Hello,

We sell frame kits for FPV racing quadcopters through model dealers, to pilots who fit their own motors and electronics. We need a bare 220 mm frame (motor to motor, across the diagonal) for 5-inch propellers, about 2,000 a year.

The first kits are for dealers' benches, to try boards, cameras and leads for fit. They won't fly. The flying kit must follow from the same drawings and tooling.

Motors are up to 28 mm across, with M3 holes on 16 to 19 mm circles. Each pulls up to 12 N, and its mount shouldn't rise more than 1.5 mm. Boards are 36 mm square, with M3 holes on 30.5 mm, and their stack is up to 15 mm high, fixings included. The flight camera is 28 x 28 mm and 16 mm deep, held by M2 side screws at its middle, and tilts from 0 to 45 degrees. A recording camera, a 38 mm cube of 75 g, is strapped on top. It should look level when the craft leans 35 degrees, and stay put in 10 g turns. The video antenna's socket needs a 6.5 mm hole. A 180 g battery goes on a 20 mm strap.

The bare frame should weigh under 85 g and fit, assembled, in a case pocket of 240 x 190 x 70 mm. It lands hard, often on damp grass. Pilots should be able to change what broke without stripping the whole frame, and dealers want few kinds of spares.

A bench kit should cost us no more than €8 to make, hardware included, and a flying kit €15. We have printers, CNC mills and routers and a small lathe, and we buy in mouldings, bent sheet, castings, fasteners and anodising.

Regards

---

**1. What loads the frame**

In flight each motor lifts its mount with 12 N. The recording camera pushes fore or aft with 75 g × 10 g, about 7.4 N, taken as 8 N. Crashes load the arms far harder, from any side, and can't be given one number. So the arms must be stiff enough for thrust, and cheap and quick to replace after a crash.

**2. A narrow X, to fit the pocket**

A square X of 220 mm puts the motors 155.6 mm apart both ways. With the tips used here it is 193 mm wide, too wide for the 190 mm pocket. Turning the motor diagonals to 38.3 degrees from the fore-aft line gives 136.4 mm sideways and 172.7 mm lengthwise. The frame is then about 169 x 215 mm over the tips.

The price is propeller room. Discs of 127 mm pass each other with 9.4 mm sideways, and they would touch at 35.3 degrees. In plan they clear the upright standoffs by 15.7 mm and the flight camera's side plates by 7.6 mm.

**3. Four loose arms, all the same**

One X-shaped plate would save screws, but every broken tip would scrap it. It would also need a 169 x 215 mm blank of the thickest sheet, 36,300 mm². Four separate arms take about 135 x 24 mm each, 13,000 mm² in all. The cost aim and the spares both favour them.

One arm shape serves all four corners, with two arms turned over. Each runs straight from its standoff to its motor.

**4. Stopping the arms from swinging**

Each arm root lies between a bottom plate and a clamp plate, both 2 mm thick, on two M3 screws. The inner screw sits on the boards' 30.5 mm pattern and the outer one under a standoff, so both do a second job. They are only 7.1 mm apart. A sideways knock at the motor, 81.7 mm out, would load the inner screw with 11.5 times the knock.

So the roots butt against both neighbours with a 0.1 mm gap. Once that closes, the lever is up to 17 mm and the reaction falls to about five times the knock.

**5. Arm section and sheet**

The shank is 10 x 4 mm, with a second moment of 53.3 mm⁴. Its rise under thrust is 12 × 81.7³ / (3 × E × 53.3):

- 3K twill carbon-epoxy, 50 GPa: 0.8 mm.
- Phenolic laminate, about 8.5 GPa: 4.8 mm.

At the outer screw hole, where 6.8 mm of width is left, thrust gives 980 N mm / 18.1 mm³ = 54 MPa. Carbon-epoxy bears 600 MPa in bending.

The flying kit therefore needs carbon-epoxy. The bench kit only has to fit, and its €8 aim decides for phenolic laminate, which is cheaper and is routed by the same programs. The parts list is for this bench kit, and **a frame cut from phenolic must not be flown**. Words alone won't prevent that, so the bench arms have no motor slots; motors can only be laid on to try their leads. The arm's drawing gets the slots only when its sheet is set to carbon-epoxy. Apart from these slots, the flying kit's plates change only in their sheet, and the slots, jaws and shoulders follow its measured thickness.

**6. Bay height from the swinging camera**

A 28 x 16 mm case turning about its middle sweeps a radius of √(14² + 8²) = 16.1 mm, so it needs 32.2 mm of height. With arm and clamp plate beneath them, 25 mm standoffs leave 31 mm, which is too little, and 30 mm ones leave 36 mm. The pivot sits 16.35 mm under the deck. At 45 degrees the case clears a 15 mm stack by only 0.1 mm. That height counts from the clamp plate, and the lock nuts under the boards take 4 mm of it.

Two 1.5 mm camera plates carry the M2 screws. They close by 2 degrees each toward the nose, to 28 mm at the narrowest. Tabs locate them in the bottom plate and the deck. They are 0.1 mm taller than the gap, so the deck screws clamp them and they need no screws of their own.

The standoffs stand at 41 x 40 mm. The corner of a 36 mm board clears them by 0.7 mm.

**7. A camera seat with no nuts under the deck**

Screwed feet would need nuts above the boards. Instead, two cheeks stand on the deck and grip it from below with two hooks each. The hooks drop through slots and slide 2.5 mm forward. Tightening the bracket's screws then draws them 0.5 mm sideways into notches, so they can't slide back.

A slotted plate at 35 degrees sits between the cheeks. It is 22.1 mm wide against 22 mm cross standoffs, so it takes the squeeze.

The 38 mm cube is wider than the bracket, and the upper screw heads stand 4 mm above the plate. So the kit includes a 5 mm pad, which puts the camera's centre about 30 mm above the deck. Then 8 N gives 240 N mm. The two rear hooks, about 13 mm behind the cheeks' front edges, take 9 N each. That is about 10 MPa in a neck of 4.5 x 1.5 mm.

The strap would press soft foam down to the screw heads, so the pad is rubber of 60 Shore A, about 3.6 MPa. It is 20 x 20 mm with the same two slots as the plate, which leave 290 mm². If the strap presses with 100 N, the pad gives 100 / 290 / 3.6 × 5 = 0.5 mm, and 1 mm is there. Only the buyer's strap, threaded through both, holds it. It therefore goes into the box loose, and the model of the assembled frame doesn't show it.

**8. Battery, leads and antenna**

The battery hangs under the bottom plate. Its strap goes round the waist between the arms, which keep it from sliding. Eight screw heads stand 1.65 mm proud there, so the battery needs a pad. In a hard landing they could pierce its cells and start a fire, so the kit must include a firm pad, thicker than the heads and with holes for them; drop tests must settle its thickness.

Motor wires run along the arms. The deck's tail has a 13.5 x 6 mm slot for the battery lead, four cable-tie slots and the 6.5 mm antenna hole. Carbon conducts, so its edges are deburred and wires are sleeved where they cross them.

**Making**

- All twelve plates are flat and routed, so 2,000 kits a year need no moulds or dies. There are seven shapes in three thicknesses: 4, 2 and 1.5 mm.
- Holes are cut first, then windows, and the outline last, while the sheet still holds the part.
- Inside corners that meet a square edge get round reliefs, because a cutter leaves a radius.
- Slots, jaws and shoulders follow the measured thickness of each batch of sheet.
- Bottom plate, deck and cheeks are turned over for lead-ins on the second face.
- Bought: six M3 aluminium standoffs, sixteen button-head screws and four lock nuts, all twenty in stainless steel, and the recording camera's pad, cut to shape.

**Assembly**

1. Push the four M3 x 16 stack screws up through the bottom plate. Lay on the arms and the clamp plate, grease the screws' threads and run on the lock nuts. The screws end 4 mm above the nuts, as studs for the boards.
2. Fit the M3 x 14 arm screws from below into the upright standoffs.
3. Stand the camera plates in their slots.
4. Build the bracket aside with its two right screws three turns open. Spread the cheeks, hook them into the deck and tighten.
5. Lower the deck over the camera plates' tabs and fit its four screws.

All screws take 0.4 N m, about 0.4 / (0.2 × 0.003) = 670 N of clamp force, less in the stack screws, whose lock nuts drag. Those in standoffs get medium threadlocker.

To change an arm, free the boards from its stud, hold the lock nut, draw both screws from below and slide the arm out sideways. The deck stays on.

**Check against the brief**

| Target | Verdict |
|---|---|
| 220 mm, 5-inch propellers | Met; the tightest gap in plan is 3.8 mm, from a front disc to the flight camera's case at 45 degrees |
| Pocket 240 x 190 x 70 mm | Met: 215 x 169 x 63 mm |
| Under 85 g | To be weighed with both pads: by estimate, plates 55 g, standoffs 5 g, screws and nuts 15 g, so 75 g in carbon-epoxy; about 71 g in phenolic; the recording camera's pad adds 2 g, so the battery's must weigh less than the 8 g left |
| Rise of 1.5 mm at 12 N | Missed in phenolic (4.8 mm); 0.8 mm by calculation in carbon-epoxy for the arm alone, the give of its clamp to be tested |
| Motor, board and antenna holes | Met; the motor slots in the flying kit only |
| Flight camera, 0 to 45 degrees | To be tested: 0.2 mm is left under the deck and 0.1 mm at the boards, no more than the play of the M2 screws; a case reaching further back needs a lower stack or less tilt |
| Recording camera, 10 g | 35 degrees met; the hooks hold by calculation, at 10 MPa where carbon-epoxy bears 600; the deck round their slots and the strap's grip are to be tested; the kit's 5 mm rubber pad is firm enough to keep the strap from pressing the camera onto the 4 mm screw heads |
| Battery on a 20 mm strap | Room met, with 24 mm between the lock nuts; its safety in hard landings missed until the flying kit has a pad over the screw heads, of a thickness that drop tests must settle |
| Hard landings | To be tested in carbon-epoxy; phenolic arms would snap in a light crash |
| Damp grass | Met: blackened screws would rust, so all screws and lock nuts are stainless, at a slightly higher price, and the stack screws' threads are greased, or the nuts may seize on them |
| Repair and few spares | Met for the arms, one of which fits every corner, and for the camera plates, deck and bracket; a broken bottom plate or clamp plate frees all four arms, but only the eight lower screws of the sixteen come out, and the deck, standoffs and bracket stay together |
| 2,000 a year | Suits routing without tooling; the router hours for 24,000 plates a year are still to be worked out |
| Flying kit from the same drawings | Met; the sheet changes, the motor slots are added, and the other slots, jaws and shoulders follow its measured thickness |
| €8 and €15 | Not costed; served by the phenolic bench sheet, the separate arms and the shared shapes, but sheet, routing and hardware must be priced for each kit before its release |

**Open points**

Both kits wait for their costing. The flying kit also waits for a battery pad that has passed its drops, which the model doesn't have yet, and for the other tests named in the table.

design.py (build123d, millimetres) builds the pieces and their assembly, and ends with product, the parts list, where each made piece names the folder of its shop programs. Its other words: bodies: what moves as one, the first standing still; order: each copy with the way it comes from, and how far; carries: the load of its use; yearly: how many are made in a year; spec: the ratings, loads, sizes and flows of such a product; aside: pushed off its place meanwhile.

FILE: design.py
"""Carbon frame for a 5-inch FPV racing quadcopter: 220 mm stretched X, sold bare. The nose points to +y."""
import functools
import math

from build123d import *


# Outlines are tables of corners: (x, y, radius of the rounding).

# ---------------------------------------------------------------- layout
WHEELBASE = 220
MOTOR_ANGLE = 38.3  # of the motor diagonals, from the fore-aft line
POST_X, POST_Y = 20.5, 20  # upright standoffs
STACK_PITCH = 30.5  # standard pattern of 36 mm flight controllers and speed controllers
BOLT_HOLE = 3.2  # M3 clearance
LEAD_IN = 0.3  # on tabs, tab slots, bolt holes and thread mouths
CORNER_R = 0.8  # outside corners of the small plates
RELIEF_R = 0.8  # the router's relief at the roots of a camera plate's tabs
CENTRE_HOLE = 6  # lightening hole through both centre plates and the arm roots

# ---------------------------------------------------------------- sheets
CARBON_SHEET = "3K twill carbon-epoxy"  # 0/90 plies, 50 GPa and 600 MPa in bending
LAMINATE = "phenolic laminate"
SHEET = LAMINATE  # for the bench kit; CARBON_SHEET for the flying kit, whose arms alone get motor slots
ARM_T = 4
CENTRE_T = 2  # bottom plate and clamp plate
THIN_T = 1.5  # deck, camera plates, cheeks, bracket plate
# Slots, jaws and shoulders follow the three thicknesses, which are measured for each batch of sheet.
TAB_PLAY = 0.1  # of a tab in its slot, along and across
SQUEEZE = 0.1  # by which shoulders exceed the gap that the screws close on them

# ---------------------------------------------------------------- screws and nuts (ISO 7380, ISO 10511)
M3, M3_PITCH = 3, 0.5
HEAD_D, HEAD_H, HEAD_RIM, HEAD_TOP_D = 5.7, 1.65, 0.25, 2.6
SOCKET_AF, SOCKET_DEPTH, POINT = 2, 1.05, 0.35
STACK_SCREW_L = 16  # its head, like the arm screw's, lies under the bottom plate
ARM_SCREW_L = 14
DECK_SCREW_L = 8
BRACKET_SCREW_L = 6
NUT_AF, NUT_HEX_H, NUT_H, NUT_COLLAR_D, NUT_CROWN_R = 5.5, 2.4, 4, 5.2, 0.6

# ---------------------------------------------------------------- standoffs (the trade's stock pattern: M3, waisted, knurled ends)
ALUMINIUM = "aluminium 6061-T6"
STANDOFF_D, STANDOFF_WAIST_D = 5, 3.7
STANDOFF_EDGE = 0.3
KNURL_L, KNURL_DEPTH, KNURL_FLOOR = 5, 0.2, 0.15  # rolled diamond knurl
KNURL_STARTS, KNURL_LEAD = 16, 20
NECK_D, NECK_L = 4.5, 0.5  # step from a knurled band down to the waist
POST_L, CROSS_L = 30, 22
POST_GRAMS, CROSS_GRAMS = 0.85, 0.65
POST_THREAD_L, CROSS_THREAD_L = 7.5, 5.5
TAP_DRILL, TAP_RUN_OUT, DRILL_ANGLE = 2.5, 1.5, 118

# ---------------------------------------------------------------- levels above the floor
Z_BOTTOM = HEAD_H  # the frame stands on its screw heads
Z_ARM = Z_BOTTOM + CENTRE_T
Z_CLAMP = Z_ARM + ARM_T
Z_POST = Z_CLAMP + CENTRE_T
Z_DECK = Z_POST + POST_L
Z_DECK_TOP = Z_DECK + THIN_T

# ---------------------------------------------------------------- arm: origin at the motor, x toward the tip
MOTOR_X = WHEELBASE / 2 * math.sin(math.radians(MOTOR_ANGLE))
MOTOR_Y = WHEELBASE / 2 * math.cos(math.radians(MOTOR_ANGLE))
ARM_HEADING = math.degrees(math.atan2(MOTOR_Y - POST_Y, MOTOR_X - POST_X))  # from the standoff to the motor
ARM_W = 10
PAD_SIDE = [(-14.3, ARM_W / 2, 20), (-6.4, 12.6, 2), (-2.1, 8.7, 3), (7.7, 12.6, 3), (12.7, 6.8, 5)]
PAD_TIP = (30.5, 0, 2.7)
TIP_WINDOW = [(20, 0, 1.1), (8.6, 4.2, 1.1), (9.2, 0, 9)]
MOTOR_HOLE = 8
MOTOR_PATTERN = (16, 19)  # standard M3 pattern of 22xx and 23xx motors
MOTOR_SLOT_W = 3.2
ROOT_GAP = 0.1  # between the butting roots of neighbouring arms
ROOT_HEEL, ROOT_FILLET, ROOT_EDGE_R = 7, 4, 0.5

# ---------------------------------------------------------------- centre plates
WAIST_R = 11
LOBE_R = ARM_W / 2
LOBE_ANGLE = 45  # of a lobe's inner flank
LOBE_SET_BACK = 0.7  # of a lobe's centre from its standoff, along the arm
CLAMP_BAY_Y, CLAMP_BAY_R = 15.6, 14  # hollow of the clamp plate's front and rear edges
CLAMP_NOTCH_Y, CLAMP_NOTCH_R = 13.7, 7  # scallop in the middle of each hollow
BRACE_WINDOW = [(4.5, 0, 1.2), (11.5, -7, 1.2), (11.5, 7, 1.2)]  # four of them leave a diagonal cross; mostly under the deck
BOTTOM_LOBE = [(27.5, 21.5, 4), (24, 28, 4)]  # under the arm
NOSE = [(18.5, 27.5, 3), (17, 35, 5), (9.5, 37, 10), (0, 34.5, 24)]
TAIL = [(0, -35, 30), (8.5, -36, 3), (18, -25.5, 3)]
NOSE_WINDOW = [(4.5, 15.5, 1.5), (11, 18.5, 1.5), (11, 31.5, 2), (4.5, 30, 2)]
NOSE_SLOT_Y, NOSE_SLOT_L, NOSE_SLOT_W = 24.5, 10, 3
TAIL_WINDOW = [(2.5, -14.5, 1.5), (11.5, -18.5, 2), (11.5, -25, 2), (2.5, -34, 2.5)]

# ---------------------------------------------------------------- camera plate: x forward from its slot's middle, y up
CAMERA_W = 28  # standard 28 x 28 flight camera
CAMERA_SLOT_Y = 27.8
CAMERA_CROSS_L, CAMERA_CROSS_W, CAMERA_CROSS_SKEW = 3.4, 1.2, 20  # short slot across the deck's slot
CAMERA_CROSS_INSET = 0.3  # keeps its outer end clear of the deck's edge
CAMERA_TOE = 2  # the plates close toward the nose
CAMERA_FRONT_LOW, CAMERA_FRONT_TOP = 7.5, 9.5
CAMERA_TAB = 3.6  # half the length of the upper tab
CAMERA_RAMP_X, CAMERA_RAMP_DROP = -1.5, 0.6  # behind this the upper tab sinks below the deck's top
# With the deck off, a plate stands on a shoulder each side of its lower tab, and its slot lets it lean less than it takes to tip
CAMERA_FOOT_X, CAMERA_FOOT_L, CAMERA_FOOT_PLAY = 1.2, 4.8, 0.05  # the lower tab
CAMERA_HEEL = [(-CAMERA_TAB, 8, 10), (-4.4, 4, 10), (-4.4, 0, LEAD_IN)]  # the rear shoulder
CAMERA_H = Z_DECK - Z_ARM + SQUEEZE  # between the shoulders: the deck's nose presses the plate onto the bottom plate
# M2 side screws. A 28 mm case that reaches 8 mm ahead of them and 8 mm behind tilts from 0 to 45 degrees, clear of the deck and of boards
# up to 15 mm above the clamp plate
CAMERA_PIVOT, CAMERA_PIVOT_D = (3, 19.7), 2.2
CAMERA_GUARD = [(CAMERA_FRONT_LOW, 11, 4), (11, 16.5, 3), (CAMERA_FRONT_TOP, 21, 6)]  # bulge of the front edge
CAMERA_SLOT_X = CAMERA_W / 2 + THIN_T / 2 + CAMERA_GUARD[1][0] * math.sin(math.radians(CAMERA_TOE))

# ---------------------------------------------------------------- deck
DECK_SHOULDER = (18.5, 26.3, 6)  # full enough to leave a wall of 1.5 beside the camera plate's slot, the least that routs without chipping
DECK_SIDE = [(10.4, -43.3, 5), (10.4, -36.2, 1), (9.6, -35.1, 0.8), (13.2, -26, 9), (26.9, -22.2, 4), (14.8, -7.6, 5),
             (14.8, 9, 5), (26.3, 20.2, 3.7), DECK_SHOULDER, (16.9, 33.6, 6), (10.8, 41.6, 1.8), (6, 32.6, 10)]
DECK_WINDOW = [(0, 18.5, 20), (10.5, 21.5, 1.5), (10.5, 30.5, 1.5), (0, 26.5, 16)]
DECK_OPENING_Y, DECK_OPENING_L, DECK_OPENING_W = 2.2, 22.5, 12.5
LEAD_SLOT_Y, LEAD_SLOT_L, LEAD_SLOT_W = -22, 13.5, 6
ANTENNA_Y, ANTENNA_HOLE = -36, 6.5  # SMA bulkhead socket
TIE_SLOTS, TIE_SLOT_L, TIE_SLOT_W = [(10, -24), (6, ANTENNA_Y)], 4.5, 2.2
DECK_SLOT_W = THIN_T + 2 * TAB_PLAY  # spare slots, and the hooks' way in
SPARE_SLOT_X, SPARE_SLOT_Y, SPARE_SLOT_L = 12, -13, 9.5

# ---------------------------------------------------------------- bracket; cheek: x forward, y up from the deck's top
SLOPE = 35
BRACKET_CENTRE = (9.3, 9.8)  # middle of the bracket plate
BRACKET_W, BRACKET_L = CROSS_L + SQUEEZE, 21.2  # the cheeks clamp the plate, and the deck between their slots, before they seat on the standoffs
BRACKET_SLOT_PITCH, BRACKET_SLOT_L, BRACKET_SLOT_W = 8, 13.5, 4.5
BRACKET_HOLLOW_W, BRACKET_HOLLOW_DEPTH = 13, 1.2
BRACKET_TAB_W, BRACKET_RELIEF_R = 8.6, 1.1
CROSS_TOP, CROSS_LOW = (19.2, 19), (10.6, 3.1)
CHEEK_REAR, CHEEK_FRONT = 0, 19.3
CHEEK_KNEE = (CHEEK_FRONT, 9, 15)  # here the front edge starts to lean forward
CHEEK_HEEL_R, CHEEK_THROAT_R = 3, 2
CHEEK_RIM = 2.6  # from the bracket plate's middle to the sloping edge
CHEEK_EAR_R = 2.7
CHEEK_TIE, CHEEK_TIE_D = (4.2, 3.1), 2
# Each cheek stands on the deck and grips it from below with two hooks. They drop through slots and slide forward; then the bracket's
# screws draw their shanks sideways into notches, so that they can't slide back
HOOK_PITCH, HOOK_SHANK, HOOK_REACH, HOOK_H = 11.5, 5, 2.5, 3
HOOK_JAW = THIN_T + TAB_PLAY
HOOK_NOTCH, HOOK_LEAD_IN, HOOK_RELIEF_R = 0.5, 0.5, 0.55
HOOKS = [CHEEK_REAR, CHEEK_REAR + HOOK_PITCH]  # rear faces of the shanks


def mirrored(side):
    """The corners of the other side, in the order that closes the outline."""
    return [(-x, y, r) for x, y, r in reversed(side) if x]


def flipped(side):
    """The same corners mirrored fore and aft."""
    return [(x, -y, r) for x, y, r in reversed(side) if y]


def outline(corners):
    """A face within straight edges and rounded corners."""
    with BuildSketch(mode=Mode.PRIVATE) as sketch:
        with BuildLine():
            FilletPolyline([c[:2] for c in corners], radius=[c[2] for c in corners], close=True)
        make_face()
    return sketch.sketch


def four(x, y):
    """Front right, front left, rear left, rear right."""
    return [(x, y), (-x, y), (-x, -y), (x, -y)]


def at_level(z, points):
    return [(x, y, z) for x, y in points]


def polar(start, angle, length):
    return start[0] + length * math.cos(math.radians(angle)), start[1] + length * math.sin(math.radians(angle))


def to_arm(x, y):
    """A point of the frame's plan, in the front right arm's coordinates."""
    point = Vector(x - MOTOR_X, y - MOTOR_Y).rotate(Axis.Z, -ARM_HEADING)
    return point.X, point.Y


def arm_edge_x(y, side):
    """Where the front right arm's outer (1) or inner (-1) edge crosses y."""
    heading = math.radians(ARM_HEADING)
    return POST_X + (y - POST_Y) / math.tan(heading) + side * ARM_W / 2 / math.sin(heading)


POSTS = four(POST_X, POST_Y)
STUDS = four(STACK_PITCH / 2, STACK_PITCH / 2)
WAIST = (arm_edge_x(0, 1), 0, WAIST_R)
ARM_BOLTS = [to_arm(*POSTS[0]), to_arm(*STUDS[0])]
CAMERA_SLOTS = [Location((s * CAMERA_SLOT_X, CAMERA_SLOT_Y), 90 + s * CAMERA_TOE) for s in (1, -1)]
FOOT_SLOTS = [slot * Pos(X=CAMERA_FOOT_X) for slot in CAMERA_SLOTS]


def corner_reach(play):
    """How far the square edge of a thin sheet goes into the round end of a slot that is wider by that play."""
    return math.sqrt((THIN_T + play) ** 2 - THIN_T**2) / 2


def tab_slot(length, play):
    """A round-ended slot in which a square tab has that play, along and across."""
    with BuildSketch(mode=Mode.PRIVATE) as slot:
        SlotCenterToCenter(length + play - 2 * corner_reach(play), THIN_T + play)
    return slot.sketch


def hook_slot():
    """The right side's slot for a hook whose shank starts at y = 0: the way in, and the notch in its inner wall."""
    seat, notch = BRACKET_W / 2, HOOK_SHANK + TAB_PLAY
    with BuildSketch(mode=Mode.PRIVATE) as slot:
        with Locations((seat + HOOK_NOTCH + DECK_SLOT_W / 2, (HOOK_SHANK - HOOK_REACH) / 2)):
            SlotCenterToCenter(HOOK_SHANK + HOOK_REACH - LEAD_IN, DECK_SLOT_W, rotation=90)
        with Locations((seat, HOOK_SHANK / 2)):
            Rectangle(HOOK_NOTCH + DECK_SLOT_W / 2, notch, align=(Align.MIN, Align.CENTER))
            with GridLocations(0, notch - 2 * HOOK_RELIEF_R, 1, 2):
                Circle(HOOK_RELIEF_R)
    return slot.sketch


def mouths(part, z, points):
    """The edges round the openings at these points, in the face at that height."""
    rims = min(part.faces().filter_by(Plane.XY), key=lambda face: abs(face.center().Z - z)).inner_wires()
    return [edge for point in points for edge in min(rims, key=lambda rim: (rim.bounding_box().center() - Vector(point)).length).edges()]


def make_arm():
    """Straight shank with a lobed motor pad and a crash tip; its root butts against both neighbours, so that it can't swing."""
    butt = ROOT_GAP / 2
    root = [(arm_edge_x(ROOT_HEEL, -1), ROOT_HEEL, ROOT_FILLET), (butt, ROOT_HEEL, ROOT_EDGE_R), (butt, butt, 0), (arm_edge_x(butt, 1), butt, ROOT_EDGE_R)]
    with BuildPart() as arm:
        with BuildSketch():
            add(outline([PAD_TIP, *reversed(PAD_SIDE), *[(*to_arm(x, y), r) for x, y, r in root], *flipped(PAD_SIDE)[::-1]]))
            with Locations(to_arm(0, 0)):
                Circle(CENTRE_HOLE / 2, mode=Mode.SUBTRACT)
            add(outline(TIP_WINDOW + flipped(TIP_WINDOW)), mode=Mode.SUBTRACT)
            Circle(MOTOR_HOLE / 2, mode=Mode.SUBTRACT)
            if SHEET == CARBON_SHEET:  # phenolic arms must not be flown, so no motor can be screwed to them
                with PolarLocations(sum(MOTOR_PATTERN) / 4, 4, start_angle=45):
                    SlotCenterToCenter((MOTOR_PATTERN[1] - MOTOR_PATTERN[0]) / 2, MOTOR_SLOT_W, mode=Mode.SUBTRACT)
        extrude(amount=ARM_T)
        with Locations(*at_level(ARM_T, ARM_BOLTS)):
            CounterSinkHole(BOLT_HOLE / 2, BOLT_HOLE / 2 + LEAD_IN, counter_sink_angle=90)
    return arm.part


def make_bottom_plate():
    """Lies under the arms: the nose carries the camera plates, and the battery hangs below."""
    side = TAIL + flipped(BOTTOM_LOBE) + [WAIST] + BOTTOM_LOBE + NOSE
    with BuildPart() as plate:
        with BuildSketch():
            add(outline(side + mirrored(side)))
            for window in (NOSE_WINDOW, TAIL_WINDOW):
                add([outline(window), outline(mirrored(window))], mode=Mode.SUBTRACT)
            with Locations((0, NOSE_SLOT_Y)):
                SlotOverall(NOSE_SLOT_L, NOSE_SLOT_W, rotation=90, mode=Mode.SUBTRACT)
            slot = tab_slot(CAMERA_FOOT_L, CAMERA_FOOT_PLAY)
            with Locations(*FOOT_SLOTS):
                add(slot, mode=Mode.SUBTRACT)
        extrude(amount=CENTRE_T)
        chamfer(mouths(plate, 0, [place.position for place in FOOT_SLOTS]), LEAD_IN)
        Hole(CENTRE_HOLE / 2)
        with Locations(*at_level(CENTRE_T, POSTS + STUDS)):
            CounterSinkHole(BOLT_HOLE / 2, BOLT_HOLE / 2 + LEAD_IN, counter_sink_angle=90)
    return plate.part


def make_clamp_plate():
    """Squeezes the four arm roots onto the bottom plate."""
    taper = (ARM_HEADING - LOBE_ANGLE) / 2  # one flank of a lobe follows the arm's outer edge
    apex = polar(polar(POSTS[0], ARM_HEADING, -LOBE_SET_BACK), LOBE_ANGLE + taper, LOBE_R / math.sin(math.radians(taper)))
    bay = polar(apex, LOBE_ANGLE, (CLAMP_BAY_Y - apex[1]) / math.sin(math.radians(LOBE_ANGLE)))
    quarter = [WAIST, (*apex, LOBE_R), (*bay, CLAMP_BAY_R)]
    side = flipped(quarter) + quarter
    with BuildPart() as plate:
        with BuildSketch():
            add(outline(side + mirrored(side)))
            with GridLocations(0, 2 * (CLAMP_NOTCH_Y + CLAMP_NOTCH_R), 1, 2):
                Circle(CLAMP_NOTCH_R, mode=Mode.SUBTRACT)
            window = outline(BRACE_WINDOW)
            with PolarLocations(0, 4):
                add(window, mode=Mode.SUBTRACT)
        extrude(amount=CENTRE_T)
        Hole(CENTRE_HOLE / 2)
        with Locations(*at_level(CENTRE_T, POSTS + STUDS)):
            CounterSinkHole(BOLT_HOLE / 2, BOLT_HOLE / 2 + LEAD_IN, counter_sink_angle=90)
    return plate.part


def make_deck():
    """Roof of the electronics bay: traps the camera plates and carries the bracket and the antenna."""
    with BuildPart() as deck:
        with BuildSketch():
            add(outline(DECK_SIDE + mirrored(DECK_SIDE)))
            add(outline(DECK_WINDOW + mirrored(DECK_WINDOW)), mode=Mode.SUBTRACT)
            with Locations((0, DECK_OPENING_Y)):
                SlotOverall(DECK_OPENING_L, DECK_OPENING_W, rotation=90, mode=Mode.SUBTRACT)
            with Locations((0, LEAD_SLOT_Y)):
                SlotOverall(LEAD_SLOT_L, LEAD_SLOT_W, rotation=90, mode=Mode.SUBTRACT)
            with Locations(*[(s * x, y) for x, y in TIE_SLOTS for s in (1, -1)]):
                SlotOverall(TIE_SLOT_L, TIE_SLOT_W, rotation=90, mode=Mode.SUBTRACT)
            with Locations(*[(s * SPARE_SLOT_X, SPARE_SLOT_Y) for s in (1, -1)]):
                SlotOverall(SPARE_SLOT_L, DECK_SLOT_W, rotation=90, mode=Mode.SUBTRACT)
            right = hook_slot()
            left = right.mirror(Plane.YZ)
            with Locations(*[(0, y) for y in HOOKS]):
                add([right, left], mode=Mode.SUBTRACT)
            slot = tab_slot(2 * CAMERA_TAB, TAB_PLAY)
            with Locations(*CAMERA_SLOTS):
                add(slot, mode=Mode.SUBTRACT)
        extrude(amount=THIN_T)
        chamfer(mouths(deck, 0, [place.position for place in CAMERA_SLOTS]), LEAD_IN)
        with BuildSketch():
            with Locations(*[Location((s * (CAMERA_SLOT_X - CAMERA_CROSS_INSET), CAMERA_SLOT_Y), s * CAMERA_CROSS_SKEW) for s in (1, -1)]):
                SlotOverall(CAMERA_CROSS_L, CAMERA_CROSS_W)
        extrude(amount=THIN_T, mode=Mode.SUBTRACT)
        with Locations((0, ANTENNA_Y)):
            Hole(ANTENNA_HOLE / 2)
        with Locations(*at_level(THIN_T, POSTS)):
            CounterSinkHole(BOLT_HOLE / 2, BOLT_HOLE / 2 + LEAD_IN, counter_sink_angle=90)
    return deck.part


def make_camera_plate():
    """Side wall of the camera bay, tabbed into bottom plate and deck and clamped between them."""
    low, top = -CENTRE_T, CAMERA_H + THIN_T - SQUEEZE / 2
    rear, front = CAMERA_FOOT_X - CAMERA_FOOT_L / 2, CAMERA_FOOT_X + CAMERA_FOOT_L / 2
    with BuildPart() as plate:
        with BuildSketch():
            add(outline([(rear, 0, 0), (rear, low, LEAD_IN), (front, low, LEAD_IN), (front, 0, 0), (CAMERA_FRONT_LOW, 0, LEAD_IN), *CAMERA_GUARD,
                         (CAMERA_FRONT_TOP, CAMERA_H, CORNER_R), (CAMERA_TAB, CAMERA_H, 0), (CAMERA_TAB, top, LEAD_IN),
                         (CAMERA_RAMP_X, top, CORNER_R), (-CAMERA_TAB, top - CAMERA_RAMP_DROP, LEAD_IN), *CAMERA_HEEL]))
            with Locations((rear - RELIEF_R, 0), (front + RELIEF_R, 0), (CAMERA_TAB + RELIEF_R, CAMERA_H)):
                Circle(RELIEF_R, mode=Mode.SUBTRACT)
        extrude(amount=THIN_T)
        with Locations(CAMERA_PIVOT):
            Hole(CAMERA_PIVOT_D / 2)
    return plate.part


def make_cheek():
    """Side of the bracket: stands on the deck, with two hooks under it."""
    rim = polar(BRACKET_CENTRE, SLOPE + 90, CHEEK_RIM)
    heel = polar(rim, SLOPE, (CHEEK_REAR - rim[0]) / math.cos(math.radians(SLOPE)))
    throat = polar(rim, SLOPE, BRACKET_L / 2)
    reach = Vector(CROSS_TOP) - Vector(CHEEK_KNEE[:2])
    lean = math.degrees(math.atan2(reach.Y, reach.X) - math.asin(CHEEK_EAR_R / reach.length))
    brow = polar(CROSS_TOP, lean - 90, CHEEK_EAR_R)  # the front edge runs into the ear on a tangent
    sole, tip, root = -HOOK_JAW - HOOK_H, HOOK_SHANK + HOOK_REACH, HOOK_SHANK + corner_reach(TAB_PLAY)
    with BuildPart() as cheek:
        with BuildSketch() as profile:
            add(outline([(CHEEK_REAR, 0, 0), (CHEEK_FRONT, 0, HOOK_LEAD_IN), CHEEK_KNEE, (*brow, 0), (*polar(throat, SLOPE, CHEEK_EAR_R), 0), (*heel, CHEEK_HEEL_R)]))
            with Locations(CROSS_TOP):
                Circle(CHEEK_EAR_R)
            fillet(profile.vertices().sort_by_distance(throat)[0], CHEEK_THROAT_R)
            hook = outline([(0, 0, 0), (0, sole, CORNER_R), (tip, sole, CORNER_R), (tip, -HOOK_JAW, HOOK_LEAD_IN), (root, -HOOK_JAW, 0), (root, 0, 0)])
            with Locations(*[(x, 0) for x in HOOKS]):
                add(hook)
                with Locations((root, -HOOK_JAW / 2)):
                    Circle(HOOK_JAW / 2, mode=Mode.SUBTRACT)
            with Locations(polar((HOOKS[1], 0), 225, HOOK_RELIEF_R)):
                Circle(HOOK_RELIEF_R, mode=Mode.SUBTRACT)
            slot = tab_slot(BRACKET_TAB_W, TAB_PLAY)
            with Locations(Location(BRACKET_CENTRE, SLOPE)):
                add(slot, mode=Mode.SUBTRACT)
        extrude(amount=THIN_T)
        with Locations(CROSS_TOP, CROSS_LOW):
            Hole(BOLT_HOLE / 2)
        with Locations(CHEEK_TIE):
            Hole(CHEEK_TIE_D / 2)
        for z in (0, THIN_T):  # the same cheek serves left and right
            chamfer(mouths(cheek, z, [CROSS_TOP, CROSS_LOW, BRACKET_CENTRE]), LEAD_IN)
    return cheek.part


def make_bracket_plate():
    """Sloping seat of the recording camera, tabbed into both cheeks and clamped between them."""
    hollow_r = (BRACKET_HOLLOW_W**2 / 4 + BRACKET_HOLLOW_DEPTH**2) / (2 * BRACKET_HOLLOW_DEPTH)
    with BuildPart() as plate:
        with BuildSketch():
            RectangleRounded(BRACKET_W, BRACKET_L, LEAD_IN)
            RectangleRounded(CROSS_L + 2 * THIN_T, BRACKET_TAB_W, LEAD_IN)
            with GridLocations(BRACKET_W, BRACKET_TAB_W + 2 * BRACKET_RELIEF_R, 2, 2):
                Circle(BRACKET_RELIEF_R, mode=Mode.SUBTRACT)
            with GridLocations(0, BRACKET_L + 2 * (hollow_r - BRACKET_HOLLOW_DEPTH), 1, 2):
                Circle(hollow_r, mode=Mode.SUBTRACT)
            with GridLocations(0, BRACKET_SLOT_PITCH, 1, 2):
                SlotOverall(BRACKET_SLOT_L, BRACKET_SLOT_W, mode=Mode.SUBTRACT)  # for the recording camera's strap
        extrude(amount=THIN_T)
    return plate.part


@functools.cache
def knurl_grooves():
    """What the crossed grooves take out of a band that starts at z = 0: a thin sleeve less its rows of diamonds."""
    floor, row = STANDOFF_D / 2 - KNURL_DEPTH, KNURL_LEAD / KNURL_STARTS / 2
    with BuildPart(mode=Mode.PRIVATE) as diamond:
        for rise in (-KNURL_FLOOR / 3, 1.5 * KNURL_DEPTH):
            along = row - KNURL_FLOOR / 2 - rise
            across = along / row * math.pi * floor / KNURL_STARTS
            with BuildSketch(Plane.YZ.offset(floor + rise)):
                Polygon((across, 0), (0, along), (-across, 0), (0, -along), align=None)
        loft(ruled=True)
    rows = round((KNURL_L + NECK_L) / row) + 1
    with BuildPart(mode=Mode.PRIVATE) as grooves:
        with BuildSketch(Plane.XY.offset(-2 * row)):
            Circle(STANDOFF_D / 2 + KNURL_DEPTH / 4)
            Circle(floor, mode=Mode.SUBTRACT)
        extrude(amount=(rows + 3) * row)
        with Locations(*[Location((0, 0, k * row), (n + (k + 1) / 2) * 360 / KNURL_STARTS) for k in range(rows) for n in range(KNURL_STARTS)]):
            add(diamond.part, mode=Mode.SUBTRACT)
    return grooves.part


def standoff(length, thread):
    """Waisted, with a knurled band and a blind M3 thread at each end."""
    r, edge, neck, drilled = STANDOFF_D / 2, STANDOFF_EDGE, KNURL_L + NECK_L, thread + TAP_RUN_OUT
    cone = TAP_DRILL / 2 / math.tan(math.radians(DRILL_ANGLE / 2))
    grooves = knurl_grooves()
    with BuildPart() as body:
        with BuildSketch(Plane.XZ):
            with BuildLine():
                Polyline((NECK_D / 2, neck), (r, KNURL_L), (r, edge), (r - edge, 0), (0, 0),
                         (0, length), (r - edge, length), (r, length - edge), (r, length - KNURL_L), (NECK_D / 2, length - neck))
                ThreePointArc((NECK_D / 2, neck), (STANDOFF_WAIST_D / 2, length / 2), (NECK_D / 2, length - neck))
            make_face()
        revolve(axis=Axis.Z)
        for end, way in ((0, 1), (length, -1)):
            bore = [(0, 0), (M3 / 2 + LEAD_IN, 0), (M3 / 2, LEAD_IN), (M3 / 2, thread), (TAP_DRILL / 2, thread), (TAP_DRILL / 2, drilled), (0, drilled + cone)]
            with BuildSketch(Plane.XZ):
                with BuildLine():
                    Polyline([(x, end + way * z) for x, z in bore], close=True)
                make_face()
            revolve(axis=Axis.Z, mode=Mode.SUBTRACT)
        with Locations((0, 0, 0), Location((0, 0, length), (180, 0, 0))):
            add(grooves, mode=Mode.SUBTRACT)
    return body.part


def make_upright_standoff():
    return standoff(POST_L, POST_THREAD_L)


def make_cross_standoff():
    return standoff(CROSS_L, CROSS_THREAD_L)


def button_screw(length):
    with BuildPart() as screw:
        with BuildSketch(Plane.XZ):
            with BuildLine():
                Polyline((HEAD_TOP_D / 2, HEAD_H), (0, HEAD_H), (0, -length), (M3 / 2 - POINT, -length), (M3 / 2, POINT - length), (M3 / 2, 0), (HEAD_D / 2, 0), (HEAD_D / 2, HEAD_RIM))
                RadiusArc((HEAD_TOP_D / 2, HEAD_H), (HEAD_D / 2, HEAD_RIM), M3)
            make_face()
        revolve(axis=Axis.Z)
        with BuildSketch(Plane.XY.offset(HEAD_H)):
            RegularPolygon(SOCKET_AF / 2, 6, major_radius=False)
        extrude(amount=-SOCKET_DEPTH, mode=Mode.SUBTRACT)
    return screw.part


def make_stack_screw():
    return button_screw(STACK_SCREW_L)


def make_arm_screw():
    return button_screw(ARM_SCREW_L)


def make_deck_screw():
    return button_screw(DECK_SCREW_L)


def make_bracket_screw():
    return button_screw(BRACKET_SCREW_L)


def make_lock_nut():
    corner = NUT_AF / math.sqrt(3)
    with BuildPart() as nut:
        Cylinder(corner, NUT_HEX_H, align=(Align.CENTER, Align.CENTER, Align.MIN))
        chamfer(nut.edges().filter_by(GeomType.CIRCLE), POINT)
        with BuildSketch():
            RegularPolygon(NUT_AF / 2, 6, major_radius=False)
        extrude(amount=NUT_HEX_H, mode=Mode.INTERSECT)
        Cylinder(NUT_COLLAR_D / 2, NUT_H, align=(Align.CENTER, Align.CENTER, Align.MIN))
        fillet(nut.edges().sort_by(Axis.Z)[-1], NUT_CROWN_R)
        Hole(M3 / 2)
    return nut.part


if __name__ == "__main__":
    arm, camera_plate, cheek = make_arm(), make_camera_plate(), make_cheek()
    post, cross, nut = make_upright_standoff(), make_cross_standoff(), make_lock_nut()
    stack_screw, arm_screw, deck_screw, bracket_screw = make_stack_screw(), make_arm_screw(), make_deck_screw(), make_bracket_screw()
    front_right = Location((MOTOR_X, MOTOR_Y, -ARM_T / 2), ARM_HEADING)
    arm_turns = [(0, 0, 0), (0, 180, 0), (0, 0, 180), (180, 0, 0)]  # two arms lie on their other face
    face_down = (0, 180, 0)  # the screws enter the centre plates from below
    cheek_x = CROSS_L / 2
    assembly = Compound(children=[
        Location((0, 0, Z_ARM), face_down) * make_bottom_plate(),  # Bottom plate-1
        *[Location((0, 0, Z_ARM + ARM_T / 2), turn) * front_right * arm for turn in arm_turns],  # Arm
        Location((0, 0, Z_POST), face_down) * make_clamp_plate(),  # Clamp plate-1
        *[Location((x, y, Z_BOTTOM), face_down) * stack_screw for x, y in STUDS],  # Stack screw
        *[Location((x, y, Z_POST)) * nut for x, y in STUDS],  # Lock nut
        *[Location((x, y, Z_BOTTOM), face_down) * arm_screw for x, y in POSTS],  # Arm screw
        *[Location((x, y, Z_POST)) * post for x, y in POSTS],  # Upright standoff
        *[Pos(Z=Z_ARM - SQUEEZE / 2) * slot * Rot(X=90) * Pos(Z=-THIN_T / 2) * camera_plate for slot in CAMERA_SLOTS],  # Camera plate
        Location((0, 0, Z_DECK)) * make_deck(),  # Deck-1
        *[Location((x, y, Z_DECK_TOP)) * deck_screw for x, y in POSTS],  # Deck screw
        *[Location((x, 0, Z_DECK_TOP)) * Plane.YZ.location * cheek for x in (cheek_x, -cheek_x - THIN_T)],  # Cheek
        Location((0, BRACKET_CENTRE[0], Z_DECK_TOP + BRACKET_CENTRE[1]), (SLOPE, 0, 0)) * Pos(Z=-THIN_T / 2) * make_bracket_plate(),  # Bracket plate-1
        *[Location((-cheek_x, y, Z_DECK_TOP + z), (0, 90, 0)) * cross for y, z in (CROSS_LOW, CROSS_TOP)],  # Cross standoff
        *[Location((s * (cheek_x + THIN_T), y, Z_DECK_TOP + z), (0, s * 90, 0)) * bracket_screw for y, z in (CROSS_LOW, CROSS_TOP) for s in (1, -1)],  # Bracket screw
    ])


def copies(name, count=4):
    return [f"{name}-{n + 1}" for n in range(count)]


def tapped(length, thread):
    return [{"male": False, "d": M3, "pitch": M3_PITCH, "from": [0, 0, a], "to": [0, 0, b]} for a, b in ((0, thread), (length, length - thread))]


CARBON = "#403f43 plastic"
RED, STAINLESS = "#d42a3a anodised aluminium", "stainless steel"
UP, DOWN, RIGHT, LEFT = [0, 0, 1], [0, 0, -1], [1, 0, 0], [-1, 0, 0]
THRUST = 12
RECORDER_WEIGHT = 8  # N, of a 75 g recording camera in a turn of 10 g
RECORDER_SIZE = 38  # a cube, strapped onto the bracket plate
RECORDER_Y, RECORDER_Z = polar(BRACKET_CENTRE, SLOPE + 90, (THIN_T + RECORDER_SIZE) / 2)
# The bracket is built first, with its two right screws three turns open. One gripper spreads its cheeks from inside, the other slides the deck
# onto the hooks, and the two screws are then tightened.
SPREAD = SQUEEZE / 2 + HOOK_NOTCH + TAB_PLAY  # of each cheek
OPENED = {name: [SPREAD, 0, 0] for name in ("Cheek-1", "Bracket screw-1", "Bracket screw-3")}
OPENED |= {name: [-SPREAD, 0, 0] for name in ("Cheek-2", "Bracket screw-2", "Bracket screw-4", *copies("Cross standoff", 2))}

product = {
    "name": "FPV racing quadcopter frame, 220 mm",
    "yearly": 2000,
    "pieces": {
        "Arm": {"folder": "arm", "material": SHEET, "finish": CARBON},
        "Bottom plate": {"folder": "bottom_plate", "material": SHEET, "finish": CARBON},
        "Clamp plate": {"folder": "clamp_plate", "material": SHEET, "finish": CARBON},
        "Deck": {"folder": "deck", "material": SHEET, "finish": CARBON},
        "Camera plate": {"folder": "camera_plate", "material": SHEET, "finish": CARBON},
        "Cheek": {"folder": "cheek", "material": SHEET, "finish": CARBON},
        "Bracket plate": {"folder": "bracket_plate", "material": SHEET, "finish": CARBON},
        "Upright standoff": {"bought": f"knurled aluminium standoff M3 x {POST_L}, female-female, waisted, anodised red", "material": ALUMINIUM,
                             "finish": RED, "grams": POST_GRAMS, "threads": tapped(POST_L, POST_THREAD_L)},
        "Cross standoff": {"bought": f"knurled aluminium standoff M3 x {CROSS_L}, female-female, waisted, anodised red", "material": ALUMINIUM,
                           "finish": RED, "grams": CROSS_GRAMS, "threads": tapped(CROSS_L, CROSS_THREAD_L)},
        "Stack screw": {"bought": f"ISO7380 M3x{STACK_SCREW_L}", "finish": STAINLESS},
        "Arm screw": {"bought": f"ISO7380 M3x{ARM_SCREW_L}", "finish": STAINLESS},
        "Deck screw": {"bought": f"ISO7380 M3x{DECK_SCREW_L}", "finish": STAINLESS},
        "Bracket screw": {"bought": f"ISO7380 M3x{BRACKET_SCREW_L}", "finish": STAINLESS},
        "Lock nut": {"bought": "ISO10511 M3", "finish": STAINLESS},
    },
    # The frame is one rigid body. Motors, boards, camera, cables and battery are the buyer's, so it has no joint, drive or supply.
    "bodies": {"frame": ["Bottom plate-1"]},
    "order": [
        {"put": ["Bottom plate-1"]},
        {"put": copies("Stack screw"), "from": DOWN, "travel": 20},
        *[{"put": [name], "from": UP, "travel": 20} for name in copies("Arm")],
        {"put": ["Clamp plate-1"], "from": UP, "travel": 15},
        {"put": copies("Lock nut"), "from": UP, "travel": 12},
        {"put": copies("Arm screw"), "from": DOWN, "travel": 18},
        {"put": copies("Upright standoff"), "from": UP, "travel": 12},
        {"put": copies("Camera plate", 2), "from": UP, "travel": 40},
        {"group": "top", "steps": [
            {"put": ["Cheek-2"]},
            {"put": copies("Cross standoff", 2), "from": RIGHT, "travel": 10},
            {"put": ["Bracket screw-2", "Bracket screw-4"], "from": LEFT, "travel": 20},
            {"put": ["Bracket plate-1"], "from": RIGHT, "travel": 30},
            {"put": ["Cheek-1"], "from": RIGHT, "travel": 10},
            {"put": ["Bracket screw-1", "Bracket screw-3"], "from": RIGHT, "travel": 20},
            {"put": ["Deck-1"], "path": [[0, HOOK_REACH, 0], [0, 0, -10]], "aside": OPENED},
        ]},
        {"put": ["@top"], "from": UP, "travel": 20},
        {"put": copies("Deck screw"), "from": UP, "travel": 25},
    ],
    "carries": [{"on": ["Bracket plate-1"], "newtons": RECORDER_WEIGHT}],
    "spec": {
        "grams": 75,
        "mates": [["Clamp plate-1", f"holes {STACK_PITCH}"]],
        "loads": [*[{"on": name, "newtons": THRUST, "way": UP, "at": [x, y, Z_CLAMP]} for name, (x, y) in zip(copies("Arm"), four(MOTOR_X, MOTOR_Y))],
                  *[{"on": "Bracket plate-1", "newtons": RECORDER_WEIGHT, "way": [0, s, 0], "at": [0, RECORDER_Y, Z_DECK_TOP + RECORDER_Z]} for s in (1, -1)]],
    },
}
